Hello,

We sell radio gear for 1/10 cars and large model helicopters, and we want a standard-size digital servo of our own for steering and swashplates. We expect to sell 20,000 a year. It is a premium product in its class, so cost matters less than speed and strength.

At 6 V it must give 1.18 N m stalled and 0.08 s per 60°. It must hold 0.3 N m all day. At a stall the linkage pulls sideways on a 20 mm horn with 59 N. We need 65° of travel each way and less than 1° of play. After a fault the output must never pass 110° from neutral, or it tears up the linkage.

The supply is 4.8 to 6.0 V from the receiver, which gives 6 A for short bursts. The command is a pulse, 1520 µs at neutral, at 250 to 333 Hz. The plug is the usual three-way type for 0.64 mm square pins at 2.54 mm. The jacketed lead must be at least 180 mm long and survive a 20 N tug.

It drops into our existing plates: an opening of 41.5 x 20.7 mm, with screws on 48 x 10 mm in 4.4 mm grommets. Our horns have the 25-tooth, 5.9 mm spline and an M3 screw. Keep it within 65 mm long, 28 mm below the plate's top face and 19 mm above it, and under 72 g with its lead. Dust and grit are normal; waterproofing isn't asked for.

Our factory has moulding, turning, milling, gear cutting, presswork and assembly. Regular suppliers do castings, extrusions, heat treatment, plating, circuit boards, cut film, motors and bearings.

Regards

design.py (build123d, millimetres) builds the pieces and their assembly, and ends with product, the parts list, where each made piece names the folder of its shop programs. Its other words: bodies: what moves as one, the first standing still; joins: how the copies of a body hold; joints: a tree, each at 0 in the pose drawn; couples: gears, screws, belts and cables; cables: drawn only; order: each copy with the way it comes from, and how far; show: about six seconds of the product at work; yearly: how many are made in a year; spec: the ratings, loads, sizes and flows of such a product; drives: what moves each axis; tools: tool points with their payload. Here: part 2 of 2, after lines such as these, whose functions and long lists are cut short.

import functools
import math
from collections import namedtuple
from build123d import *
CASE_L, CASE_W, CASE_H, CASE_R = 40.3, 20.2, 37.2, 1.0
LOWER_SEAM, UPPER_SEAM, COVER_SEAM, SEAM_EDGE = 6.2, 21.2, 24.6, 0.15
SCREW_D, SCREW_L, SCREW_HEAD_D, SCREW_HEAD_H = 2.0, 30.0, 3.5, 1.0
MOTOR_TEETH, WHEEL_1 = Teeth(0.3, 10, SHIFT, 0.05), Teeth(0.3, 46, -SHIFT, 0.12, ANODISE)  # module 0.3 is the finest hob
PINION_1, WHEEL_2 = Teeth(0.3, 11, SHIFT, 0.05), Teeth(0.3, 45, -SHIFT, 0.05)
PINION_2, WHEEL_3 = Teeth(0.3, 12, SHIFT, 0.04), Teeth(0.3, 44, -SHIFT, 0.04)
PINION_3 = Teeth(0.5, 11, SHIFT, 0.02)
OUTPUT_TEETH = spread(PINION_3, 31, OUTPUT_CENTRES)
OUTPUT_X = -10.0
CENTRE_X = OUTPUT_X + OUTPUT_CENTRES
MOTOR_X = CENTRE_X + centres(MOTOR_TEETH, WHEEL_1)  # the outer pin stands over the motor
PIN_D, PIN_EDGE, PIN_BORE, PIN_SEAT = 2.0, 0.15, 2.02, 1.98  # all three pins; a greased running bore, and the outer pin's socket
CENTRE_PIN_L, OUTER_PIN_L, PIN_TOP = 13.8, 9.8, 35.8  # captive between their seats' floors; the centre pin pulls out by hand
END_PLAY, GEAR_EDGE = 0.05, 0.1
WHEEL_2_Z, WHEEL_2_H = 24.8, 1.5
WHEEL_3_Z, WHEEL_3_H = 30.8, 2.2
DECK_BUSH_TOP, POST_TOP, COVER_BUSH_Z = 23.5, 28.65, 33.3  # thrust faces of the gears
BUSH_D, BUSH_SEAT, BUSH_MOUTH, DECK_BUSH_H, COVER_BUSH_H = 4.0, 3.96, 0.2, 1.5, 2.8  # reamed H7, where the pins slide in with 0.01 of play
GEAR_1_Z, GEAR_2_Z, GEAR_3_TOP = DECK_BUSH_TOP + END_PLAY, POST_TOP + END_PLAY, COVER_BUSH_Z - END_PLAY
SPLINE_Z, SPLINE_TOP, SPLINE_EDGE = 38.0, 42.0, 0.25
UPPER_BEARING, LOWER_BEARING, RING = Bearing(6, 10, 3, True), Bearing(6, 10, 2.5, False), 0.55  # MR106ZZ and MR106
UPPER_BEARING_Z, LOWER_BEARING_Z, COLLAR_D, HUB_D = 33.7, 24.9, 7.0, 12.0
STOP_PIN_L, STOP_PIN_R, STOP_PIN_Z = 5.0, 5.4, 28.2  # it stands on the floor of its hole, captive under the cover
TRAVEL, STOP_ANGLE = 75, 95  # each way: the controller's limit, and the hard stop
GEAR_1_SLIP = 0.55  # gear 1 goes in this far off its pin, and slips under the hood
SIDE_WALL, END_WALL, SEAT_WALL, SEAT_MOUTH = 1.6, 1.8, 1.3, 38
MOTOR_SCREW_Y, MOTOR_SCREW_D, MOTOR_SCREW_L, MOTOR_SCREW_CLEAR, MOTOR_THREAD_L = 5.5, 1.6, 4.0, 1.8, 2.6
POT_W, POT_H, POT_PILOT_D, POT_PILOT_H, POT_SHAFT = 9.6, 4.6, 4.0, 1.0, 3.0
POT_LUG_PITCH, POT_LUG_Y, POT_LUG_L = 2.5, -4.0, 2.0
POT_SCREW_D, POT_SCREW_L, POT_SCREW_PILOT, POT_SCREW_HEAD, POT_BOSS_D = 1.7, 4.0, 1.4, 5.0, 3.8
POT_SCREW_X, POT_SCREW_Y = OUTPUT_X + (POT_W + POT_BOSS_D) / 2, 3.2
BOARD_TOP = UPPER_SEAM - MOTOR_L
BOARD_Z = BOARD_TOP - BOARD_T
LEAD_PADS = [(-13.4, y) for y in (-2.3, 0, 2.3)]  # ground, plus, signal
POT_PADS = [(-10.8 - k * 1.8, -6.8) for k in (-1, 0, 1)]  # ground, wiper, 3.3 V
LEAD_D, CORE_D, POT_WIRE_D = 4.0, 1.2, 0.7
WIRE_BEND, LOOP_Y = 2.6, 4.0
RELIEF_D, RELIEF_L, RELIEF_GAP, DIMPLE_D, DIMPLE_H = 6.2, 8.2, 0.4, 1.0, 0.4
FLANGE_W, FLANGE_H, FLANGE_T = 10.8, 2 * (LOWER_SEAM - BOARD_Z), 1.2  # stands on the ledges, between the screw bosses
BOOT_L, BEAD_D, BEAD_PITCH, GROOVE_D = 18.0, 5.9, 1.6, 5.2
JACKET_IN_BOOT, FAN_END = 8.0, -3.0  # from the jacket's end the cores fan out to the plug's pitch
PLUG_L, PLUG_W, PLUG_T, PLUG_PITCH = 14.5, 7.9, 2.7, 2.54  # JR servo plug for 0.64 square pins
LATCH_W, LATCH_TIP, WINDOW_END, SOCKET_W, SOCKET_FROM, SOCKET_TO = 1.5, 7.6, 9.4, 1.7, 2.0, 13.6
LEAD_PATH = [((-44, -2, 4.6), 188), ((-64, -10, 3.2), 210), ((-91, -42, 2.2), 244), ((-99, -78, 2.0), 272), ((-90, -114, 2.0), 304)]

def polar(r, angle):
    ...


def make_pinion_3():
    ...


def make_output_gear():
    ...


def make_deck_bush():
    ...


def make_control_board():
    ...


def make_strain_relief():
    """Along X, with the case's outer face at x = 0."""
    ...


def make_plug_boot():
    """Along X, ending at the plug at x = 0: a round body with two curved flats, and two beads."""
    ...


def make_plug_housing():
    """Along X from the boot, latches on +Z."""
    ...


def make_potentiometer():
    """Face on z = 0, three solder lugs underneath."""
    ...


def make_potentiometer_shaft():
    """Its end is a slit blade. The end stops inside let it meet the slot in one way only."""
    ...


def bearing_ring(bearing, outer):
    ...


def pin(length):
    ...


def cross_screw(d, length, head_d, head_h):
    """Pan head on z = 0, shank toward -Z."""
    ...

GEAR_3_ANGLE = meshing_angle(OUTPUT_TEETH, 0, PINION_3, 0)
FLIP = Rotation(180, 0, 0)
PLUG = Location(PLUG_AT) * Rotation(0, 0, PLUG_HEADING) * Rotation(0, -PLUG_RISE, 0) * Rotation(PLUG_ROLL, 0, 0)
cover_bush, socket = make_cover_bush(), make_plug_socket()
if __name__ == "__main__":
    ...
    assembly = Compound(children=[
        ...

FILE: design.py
        Location((CENTRE_X, 0, GEAR_3_TOP), GEAR_3_ANGLE) * FLIP * make_pinion_3(),  # Third pinion-1
        Location((OUTPUT_X, 0, LOWER_BEARING_Z)) * make_output_gear(),  # Output gear-1
        Location((OUTPUT_X - STOP_PIN_R, 0, STOP_PIN_Z)) * pin(STOP_PIN_L),  # Stop pin-1
        Location((CENTRE_X, 0, PIN_TOP - CENTRE_PIN_L)) * pin(CENTRE_PIN_L),  # Centre pin-1
        Location((MOTOR_X, 0, PIN_TOP - OUTER_PIN_L)) * pin(OUTER_PIN_L),  # Outer pin-1
        Location((CENTRE_X, 0, DECK_BUSH_TOP - DECK_BUSH_H)) * make_deck_bush(),  # Deck bush-1
        *[Location((x, 0, COVER_BUSH_Z)) * cover_bush for x in (CENTRE_X, MOTOR_X)],  # Cover bush
        Location((OUTPUT_X, 0, UPPER_BEARING_Z + END_PLAY)) * bearing_ring(UPPER_BEARING, False),  # Upper bearing inner ring-1
        Location((OUTPUT_X, 0, UPPER_BEARING_Z + END_PLAY)) * bearing_ring(UPPER_BEARING, True),  # Upper bearing outer ring-1
        Location((OUTPUT_X, 0, LOWER_BEARING_Z)) * bearing_ring(LOWER_BEARING, False),  # Lower bearing inner ring-1
        Location((OUTPUT_X, 0, LOWER_BEARING_Z)) * bearing_ring(LOWER_BEARING, True),  # Lower bearing outer ring-1
        Location((OUTPUT_X, 0, UPPER_SEAM)) * make_potentiometer(),  # Potentiometer-1
        Location((OUTPUT_X, 0, UPPER_SEAM)) * make_potentiometer_shaft(),  # Potentiometer shaft-1
        Location((POT_SCREW_X, POT_SCREW_Y, UPPER_SEAM - POT_H)) * FLIP * cross_screw(POT_SCREW_D, POT_SCREW_L, POT_SCREW_HEAD, 1.0),  # Potentiometer screw-1
        Location((0, 0, BOARD_Z)) * make_control_board(),  # Control board-1
        Location((-CASE_L / 2, 0, LOWER_SEAM)) * make_strain_relief(),  # Strain relief-1
        PLUG * make_plug_boot(),  # Plug boot-1
        PLUG * make_plug_housing(),  # Plug housing-1
        *[PLUG * Location((0, k * PLUG_PITCH, 0)) * socket for k in (-1, 0, 1)],  # Plug socket
    ])


def made(folder, material, finish):
    return {"folder": folder, "material": material, "finish": finish}


def bought(name, material, finish, grams, **more):
    return {"bought": name, "material": material, "finish": finish, "grams": grams, **more}


def roller(length, grams):
    return bought(f"hardened pin, needle roller {PIN_D:g} x {length}, DIN 5402", "hardened steel, 60 HRC", "ground steel", grams)


def forming_thread(d, pitch, length):
    return [{"male": True, "d": d, "pitch": -pitch, "from": [0, 0, 0], "to": [0, 0, -length]}]


def hinge(name, body, x, z, **more):
    return {"name": name, "type": "hinge", "on": "case", "moves": body, "at": [x, 0, z], "axis": [0, 0, 1], **more}


def mesh(follows, drive, pinion, wheel, between):
    return {"follows": follows, "drive": drive, "ratio": -wheel.count / pinion.count, "between": between}


def on_plug(x, y=0.0):
    return list((PLUG * Location((x, y, 0))).position)


def wire(d, finish, *stations):
    return {"d": d, "finish": finish, "through": [["case", list(at), list(way)] for at, way in stations]}


def service_loop(lug_x, x, y):
    """From a lug of the potentiometer to its pad, with the slack that lets the board be soldered outside the case."""
    lug_z, r = UPPER_SEAM - POT_H - POT_LUG_L, WIRE_BEND
    return [((lug_x, POT_LUG_Y, lug_z), DOWN), ((lug_x, POT_LUG_Y + r, lug_z - r), ACROSS), ((x, LOOP_Y, lug_z - r), ACROSS), ((x, LOOP_Y + r, lug_z - 2 * r), DOWN),
            ((x, LOOP_Y, lug_z - 3 * r), BACK), ((x, y + r, lug_z - 3 * r), BACK), ((x, y, BOARD_TOP), DOWN)]


UP, DOWN, ALONG, ACROSS, BACK = (0, 0, 1), (0, 0, -1), (1, 0, 0), (0, 1, 0), (0, -1, 0)
PLUG_WAY = Vector(on_plug(1)) - Vector(on_plug(0))
JACKET_END, RELIEF_END = -CASE_L / 2 + END_WALL + FLANGE_T, -CASE_L / 2 - RELIEF_GAP - RELIEF_L
CORE_COLOURS = ("brown plastic", "red plastic", "orange plastic")
MOTOR_NAME = "coreless DC motor 17 x 20, knurled shaft 1.5, 6 V, 24300 rpm, stall 10 mN m at 5 A"
POT_NAME = "servo potentiometer 9.6 square, 5k linear, 220 degrees between stops, shaft 3 with slit spring blade"
PLUG_NAME = "JR servo plug, 3 gold-plated crimp sockets at 2.54, 6 A peak"
UPPER_NAME, LOWER_NAME = "shielded ball bearing MR106ZZ, 6 x 10 x 3", "ball bearing MR106, 6 x 10 x 2.5"
NYLON, BLACK = "PA6-GF30", "#1e1e1d plastic"
GEAR_STEEL, OUTPUT_STEEL = "alloy steel 42CrMo4", "stainless steel 420"

product = {
    "name": "Standard-size coreless digital servo",
    "yearly": 20000,
    "pieces": {
        "Middle case": made("middle_case", "aluminium 6063-T6", "black anodised"),
        "Gear deck": made("gear_deck", NYLON, BLACK),
        "Top cover": made("top_cover", NYLON, BLACK),
        "Bottom cover": made("bottom_cover", NYLON, BLACK),
        "Label": made("label", "PET", "#55585c plastic"),
        "Insulating film": made("insulating_film", "PET", "white plastic"),
        "Motor pinion": made("motor_pinion", "brass C360", "brass"),
        "First wheel": made("wheel_1", "aluminium 7075-T6", "aluminium"),
        "First pinion": made("pinion_1", GEAR_STEEL, "blackened steel"),
        "Second wheel": made("wheel_2", GEAR_STEEL, "blackened steel"),
        "Second pinion": made("pinion_2", GEAR_STEEL, "blackened steel"),
        "Third wheel": made("wheel_3", GEAR_STEEL, "blackened steel"),
        "Third pinion": made("pinion_3", GEAR_STEEL, "blackened steel"),
        "Output gear": made("output_gear", OUTPUT_STEEL, "stainless steel"),
        "Deck bush": made("deck_bush", "brass C360", "brass"),
        "Cover bush": made("cover_bush", "brass C360", "brass"),
        "Control board": made("control_board", "FR4", "green"),
        "Strain relief": made("strain_relief", "TPE", "black rubber"),
        "Plug boot": made("plug_boot", "TPE", "black rubber"),
        "Motor": bought(MOTOR_NAME, "steel, nickel plated", "nickel", 19, threads=[
            {"male": False, "d": MOTOR_SCREW_D, "pitch": 0.35, "from": [0, s * MOTOR_SCREW_Y, 0], "to": [0, s * MOTOR_SCREW_Y, -MOTOR_THREAD_L]} for s in (-1, 1)]),
        "Motor rotor": bought(MOTOR_NAME, "steel shaft, copper winding", "copper", 2.5),
        "Motor screw": {"bought": "ISO7045 M1.6x4"},  # bought with a thread-locking patch
        "Case screw": bought("thread-forming pan head screw M2 x 30, low head, cross recess", "steel", "blackened steel", 0.75, threads=forming_thread(SCREW_D, 0.4, SCREW_L)),
        "Potentiometer": bought(POT_NAME, "PBT", "black plastic", 1.0),
        "Potentiometer shaft": bought(POT_NAME, "brass", "brass", 0.5),
        "Potentiometer screw": bought("washer head tapping screw 1.7 x 4, cross recess", "steel", "zinc steel", 0.18, threads=forming_thread(POT_SCREW_D, 0.5, POT_SCREW_L)),
        "Stop pin": bought("hardened dowel pin 2 m6 x 5, ISO 8734", "hardened steel, 60 HRC", "ground steel", 0.12),
        "Centre pin": roller(CENTRE_PIN_L, 0.34),
        "Outer pin": roller(OUTER_PIN_L, 0.24),
        "Upper bearing inner ring": bought(UPPER_NAME, "bearing steel", "steel", 0.35),
        "Upper bearing outer ring": bought(UPPER_NAME, "bearing steel", "steel", 0.35),
        "Lower bearing inner ring": bought(LOWER_NAME, "bearing steel", "steel", 0.3),
        "Lower bearing outer ring": bought(LOWER_NAME, "bearing steel", "steel", 0.3),
        "Plug housing": bought(PLUG_NAME, "PBT", "black plastic", 0.25),
        "Plug socket": bought(PLUG_NAME, "phosphor bronze", "gold", 0.08),
    },
    "bodies": {
        "case": ["Middle case-1"],
        "output": ["Output gear-1", "Stop pin-1", "Upper bearing inner ring-1", "Lower bearing outer ring-1", "Potentiometer shaft-1"],
        "gear 3": ["Third wheel-1", "Third pinion-1"],
        "gear 2": ["Second wheel-1", "Second pinion-1"],
        "gear 1": ["First wheel-1", "First pinion-1"],
        "rotor": ["Motor rotor-1", "Motor pinion-1"],
    },
    "joins": [
        ["Motor pinion-1", "Motor rotor-1", "press"],
        ["First pinion-1", "First wheel-1", "press"],
        ["Second pinion-1", "Second wheel-1", "press"],
        ["Third pinion-1", "Third wheel-1", "press"],
        ["Stop pin-1", "Output gear-1", "glue"],
        ["Upper bearing outer ring-1", "Top cover-1", "press"],
        ["Lower bearing outer ring-1", "Output gear-1", "press"],
        ["Deck bush-1", "Gear deck-1", "press"],
        ["Cover bush-1", "Top cover-1", "press"],
        ["Cover bush-2", "Top cover-1", "press"],
        ["Outer pin-1", "Gear deck-1", "press"],
        ["Control board-1", "Motor-1", "solder"],  # at its two terminals
        ["Label-1", "Top cover-1", "glue"],
        ["Insulating film-1", "Bottom cover-1", "glue"],
    ],
    "joints": [
        hinge("output", "output", OUTPUT_X, UPPER_BEARING_Z, range=[-TRAVEL, TRAVEL]),  # the controller's; the stop pin meets its lugs at STOP_ANGLE
        hinge("gear 3", "gear 3", CENTRE_X, WHEEL_3_Z),
        hinge("gear 2", "gear 2", MOTOR_X, WHEEL_3_Z),
        hinge("gear 1", "gear 1", CENTRE_X, WHEEL_2_Z),
        hinge("rotor", "rotor", MOTOR_X, UPPER_SEAM),
    ],
    "couples": [
        mesh("gear 3", "output", PINION_3, OUTPUT_TEETH, ["Third pinion-1", "Output gear-1"]),
        mesh("gear 2", "gear 3", PINION_2, WHEEL_3, ["Second pinion-1", "Third wheel-1"]),
        mesh("gear 1", "gear 2", PINION_1, WHEEL_2, ["First pinion-1", "Second wheel-1"]),
        mesh("rotor", "gear 1", MOTOR_TEETH, WHEEL_1, ["Motor pinion-1", "First wheel-1"]),
    ],
    # 10 mN m x 194 x 61 % stalled; the lasting torque is a quarter of that.
    "drives": [{"joint": "output", "by": ["Motor-1", "Motor rotor-1"], "rated": 0.3, "peak": 1.18, "speed": 750, "brake": False}],
    "tools": [{"on": "Output gear-1", "at": [OUTPUT_X, 0, SPLINE_TOP], "payload_kg": 6}],
    # Rails: V+ is 4.8 to 6 V and 5 A at stall, from the receiver through the plug and the lead's middle core to J1.
    #   +3V3 is 10 mA, from regulator U2, for microcontroller U1 and the potentiometer.
    # Motor: H-bridge Q1 to Q4 (20 V, over 10 A), its two terminals soldered into the board at M1.
    #   Shunt R2 (5 milliohms) in the bridge's ground leg shows U1 the current, which it limits to 5.9 A.
    # Potentiometer: three wires to RV1; the wiper goes to U1's 12-bit converter.
    # Command pulse: the lead's third core to J1.3, and through R1 to U1's timer.
    # There is no brake, fan or stop button: the servo is stopped by cutting its supply.
    # The three cores run unbroken from the sockets to the board; inside the jacket they are not drawn
    "cables": [
        wire(LEAD_D, "black plastic", ((JACKET_END, 0, LOWER_SEAM), (-1, 0, 0)), ((RELIEF_END, 0, LOWER_SEAM), (-1, 0, 0)),
             *[(at, (*polar(1, math.radians(heading)), 0)) for at, heading in LEAD_PATH], (on_plug(-BOOT_L - 1), PLUG_WAY), (on_plug(JACKET_IN_BOOT - BOOT_L), PLUG_WAY)),
        *[wire(CORE_D, colour, (on_plug(JACKET_IN_BOOT - BOOT_L, k * CORE_D), PLUG_WAY), (on_plug(FAN_END, k * PLUG_PITCH), PLUG_WAY), (on_plug(SOCKET_FROM, k * PLUG_PITCH), PLUG_WAY))
          for k, colour in zip((-1, 0, 1), CORE_COLOURS)],
        *[wire(CORE_D, colour, ((JACKET_END, k * CORE_D, LOWER_SEAM), ALONG), ((x, y, BOARD_TOP), (0.55, 0.45 * k, -0.8)))
          for k, (x, y), colour in zip((-1, 0, 1), LEAD_PADS, CORE_COLOURS)],
        *[wire(POT_WIRE_D, colour, *service_loop(OUTPUT_X - k * POT_LUG_PITCH, *pad))
          for k, pad, colour in zip((-1, 0, 1), POT_PADS, ("black plastic", "white plastic", "red plastic"))],
    ],
    # Grease: 0.4 g of synthetic NLGI 1 grease with PTFE. Each gear's bore and end faces get it as the gear goes in;
    # the teeth and the open lower bearing get it before the top cover closes them in
    "order": [
        {"put": ["Gear deck-1"]},
        {"put": ["Deck bush-1"], "from": UP, "travel": 12},
        {"put": ["Potentiometer-1", "Potentiometer shaft-1"], "from": DOWN, "travel": 20},  # with its three wires on, and its shaft at mid-travel
        {"put": ["Potentiometer screw-1"], "from": DOWN, "travel": 10},
        {"group": "motor", "steps": [{"put": ["Motor-1", "Motor rotor-1"]}, {"put": ["Motor pinion-1"], "from": UP, "travel": 6}]},
        {"put": ["@motor"], "from": DOWN, "travel": 15},
        {"put": ["Motor screw-1", "Motor screw-2"], "from": UP, "travel": 15},
        {"put": ["Middle case-1"], "from": DOWN, "travel": 25},
        {"group": "gear 1", "steps": [{"put": ["First wheel-1"]}, {"put": ["First pinion-1"], "from": UP, "travel": 5}]},
        {"put": ["@gear 1"], "path": [[-GEAR_1_SLIP, 0, 0], [0, 0, 15]]},
        {"put": ["Centre pin-1", "Outer pin-1"], "from": UP, "travel": 15},
        {"group": "output", "steps": [{"put": ["Output gear-1"]}, {"put": ["Stop pin-1"], "from": UP, "travel": 18},
                                      {"put": ["Lower bearing inner ring-1", "Lower bearing outer ring-1"], "from": DOWN, "travel": 6}]},
        {"put": ["@output"], "from": UP, "travel": 15},
        {"group": "gear 2", "steps": [{"put": ["Second wheel-1"]}, {"put": ["Second pinion-1"], "from": UP, "travel": 5}]},
        {"put": ["@gear 2"], "from": UP, "travel": 20},
        {"group": "gear 3", "steps": [{"put": ["Third wheel-1"]}, {"put": ["Third pinion-1"], "from": DOWN, "travel": 5}]},
        {"put": ["@gear 3"], "from": UP, "travel": 20},
        {"group": "top", "steps": [{"put": ["Top cover-1"]}, {"put": ["Cover bush-1", "Cover bush-2"], "from": DOWN, "travel": 15},
                                   {"put": ["Upper bearing inner ring-1", "Upper bearing outer ring-1"], "from": DOWN, "travel": 15}]},
        {"put": ["@top"], "from": UP, "travel": 22},
        # The lead comes with relief and boot moulded on and its plug crimped. It is soldered into the board on the bench, and the
        # potentiometer's wires beside the case; then all go in as one, and the motor's terminals are soldered from below.
        {"group": "electronics", "steps": [{"put": ["Plug boot-1"]},
                                           {"put": ["Plug housing-1", "Plug socket-1", "Plug socket-2", "Plug socket-3"], "from": list(PLUG_WAY), "travel": 10},
                                           {"put": ["Strain relief-1"], "from": UP, "travel": 12},
                                           {"put": ["Control board-1"], "from": DOWN, "travel": 12}]},
        {"put": ["@electronics"], "from": DOWN, "travel": 12},
        {"group": "bottom", "steps": [{"put": ["Bottom cover-1"]}, {"put": ["Insulating film-1"], "from": UP, "travel": 10}]},
        {"put": ["@bottom"], "from": DOWN, "travel": 15},
        {"put": [f"Case screw-{k}" for k in range(1, 5)], "from": DOWN, "travel": 35},
        {"put": ["Label-1"], "from": UP, "travel": 10},
    ],
    "show": [
        {"move": {"output": 60}, "seconds": 1},
        {"move": {"output": -60}, "seconds": 1.2},
        {"move": {"output": TRAVEL}, "seconds": 1.4},
        {"move": {"output": -TRAVEL}, "seconds": 1.4},
        {"move": {"output": 0}, "seconds": 1},
    ],
    "spec": {
        "grams": 66,
        "volts": 6,
        "watts": 7.5,  # at the lasting torque; a stall draws 30, for 1 s at most
        "mates": [["Output gear-1", "M3"]],
        "loads": [
            {"joint": "output", "newton_metres": 1.18},
            {"on": "Output gear-1", "newtons": 59, "way": [0, 1, 0], "at": [OUTPUT_X, 0, SPLINE_TOP - 2]},
            {"on": "Top cover-1", "newtons": 219, "way": [1, 0, 0], "at": [OUTPUT_X + PIN_D - 0.5, STOP_PIN_R, WHEEL_3_Z + 1.3]},  # stalled against a stop lug
        ],
    },
}
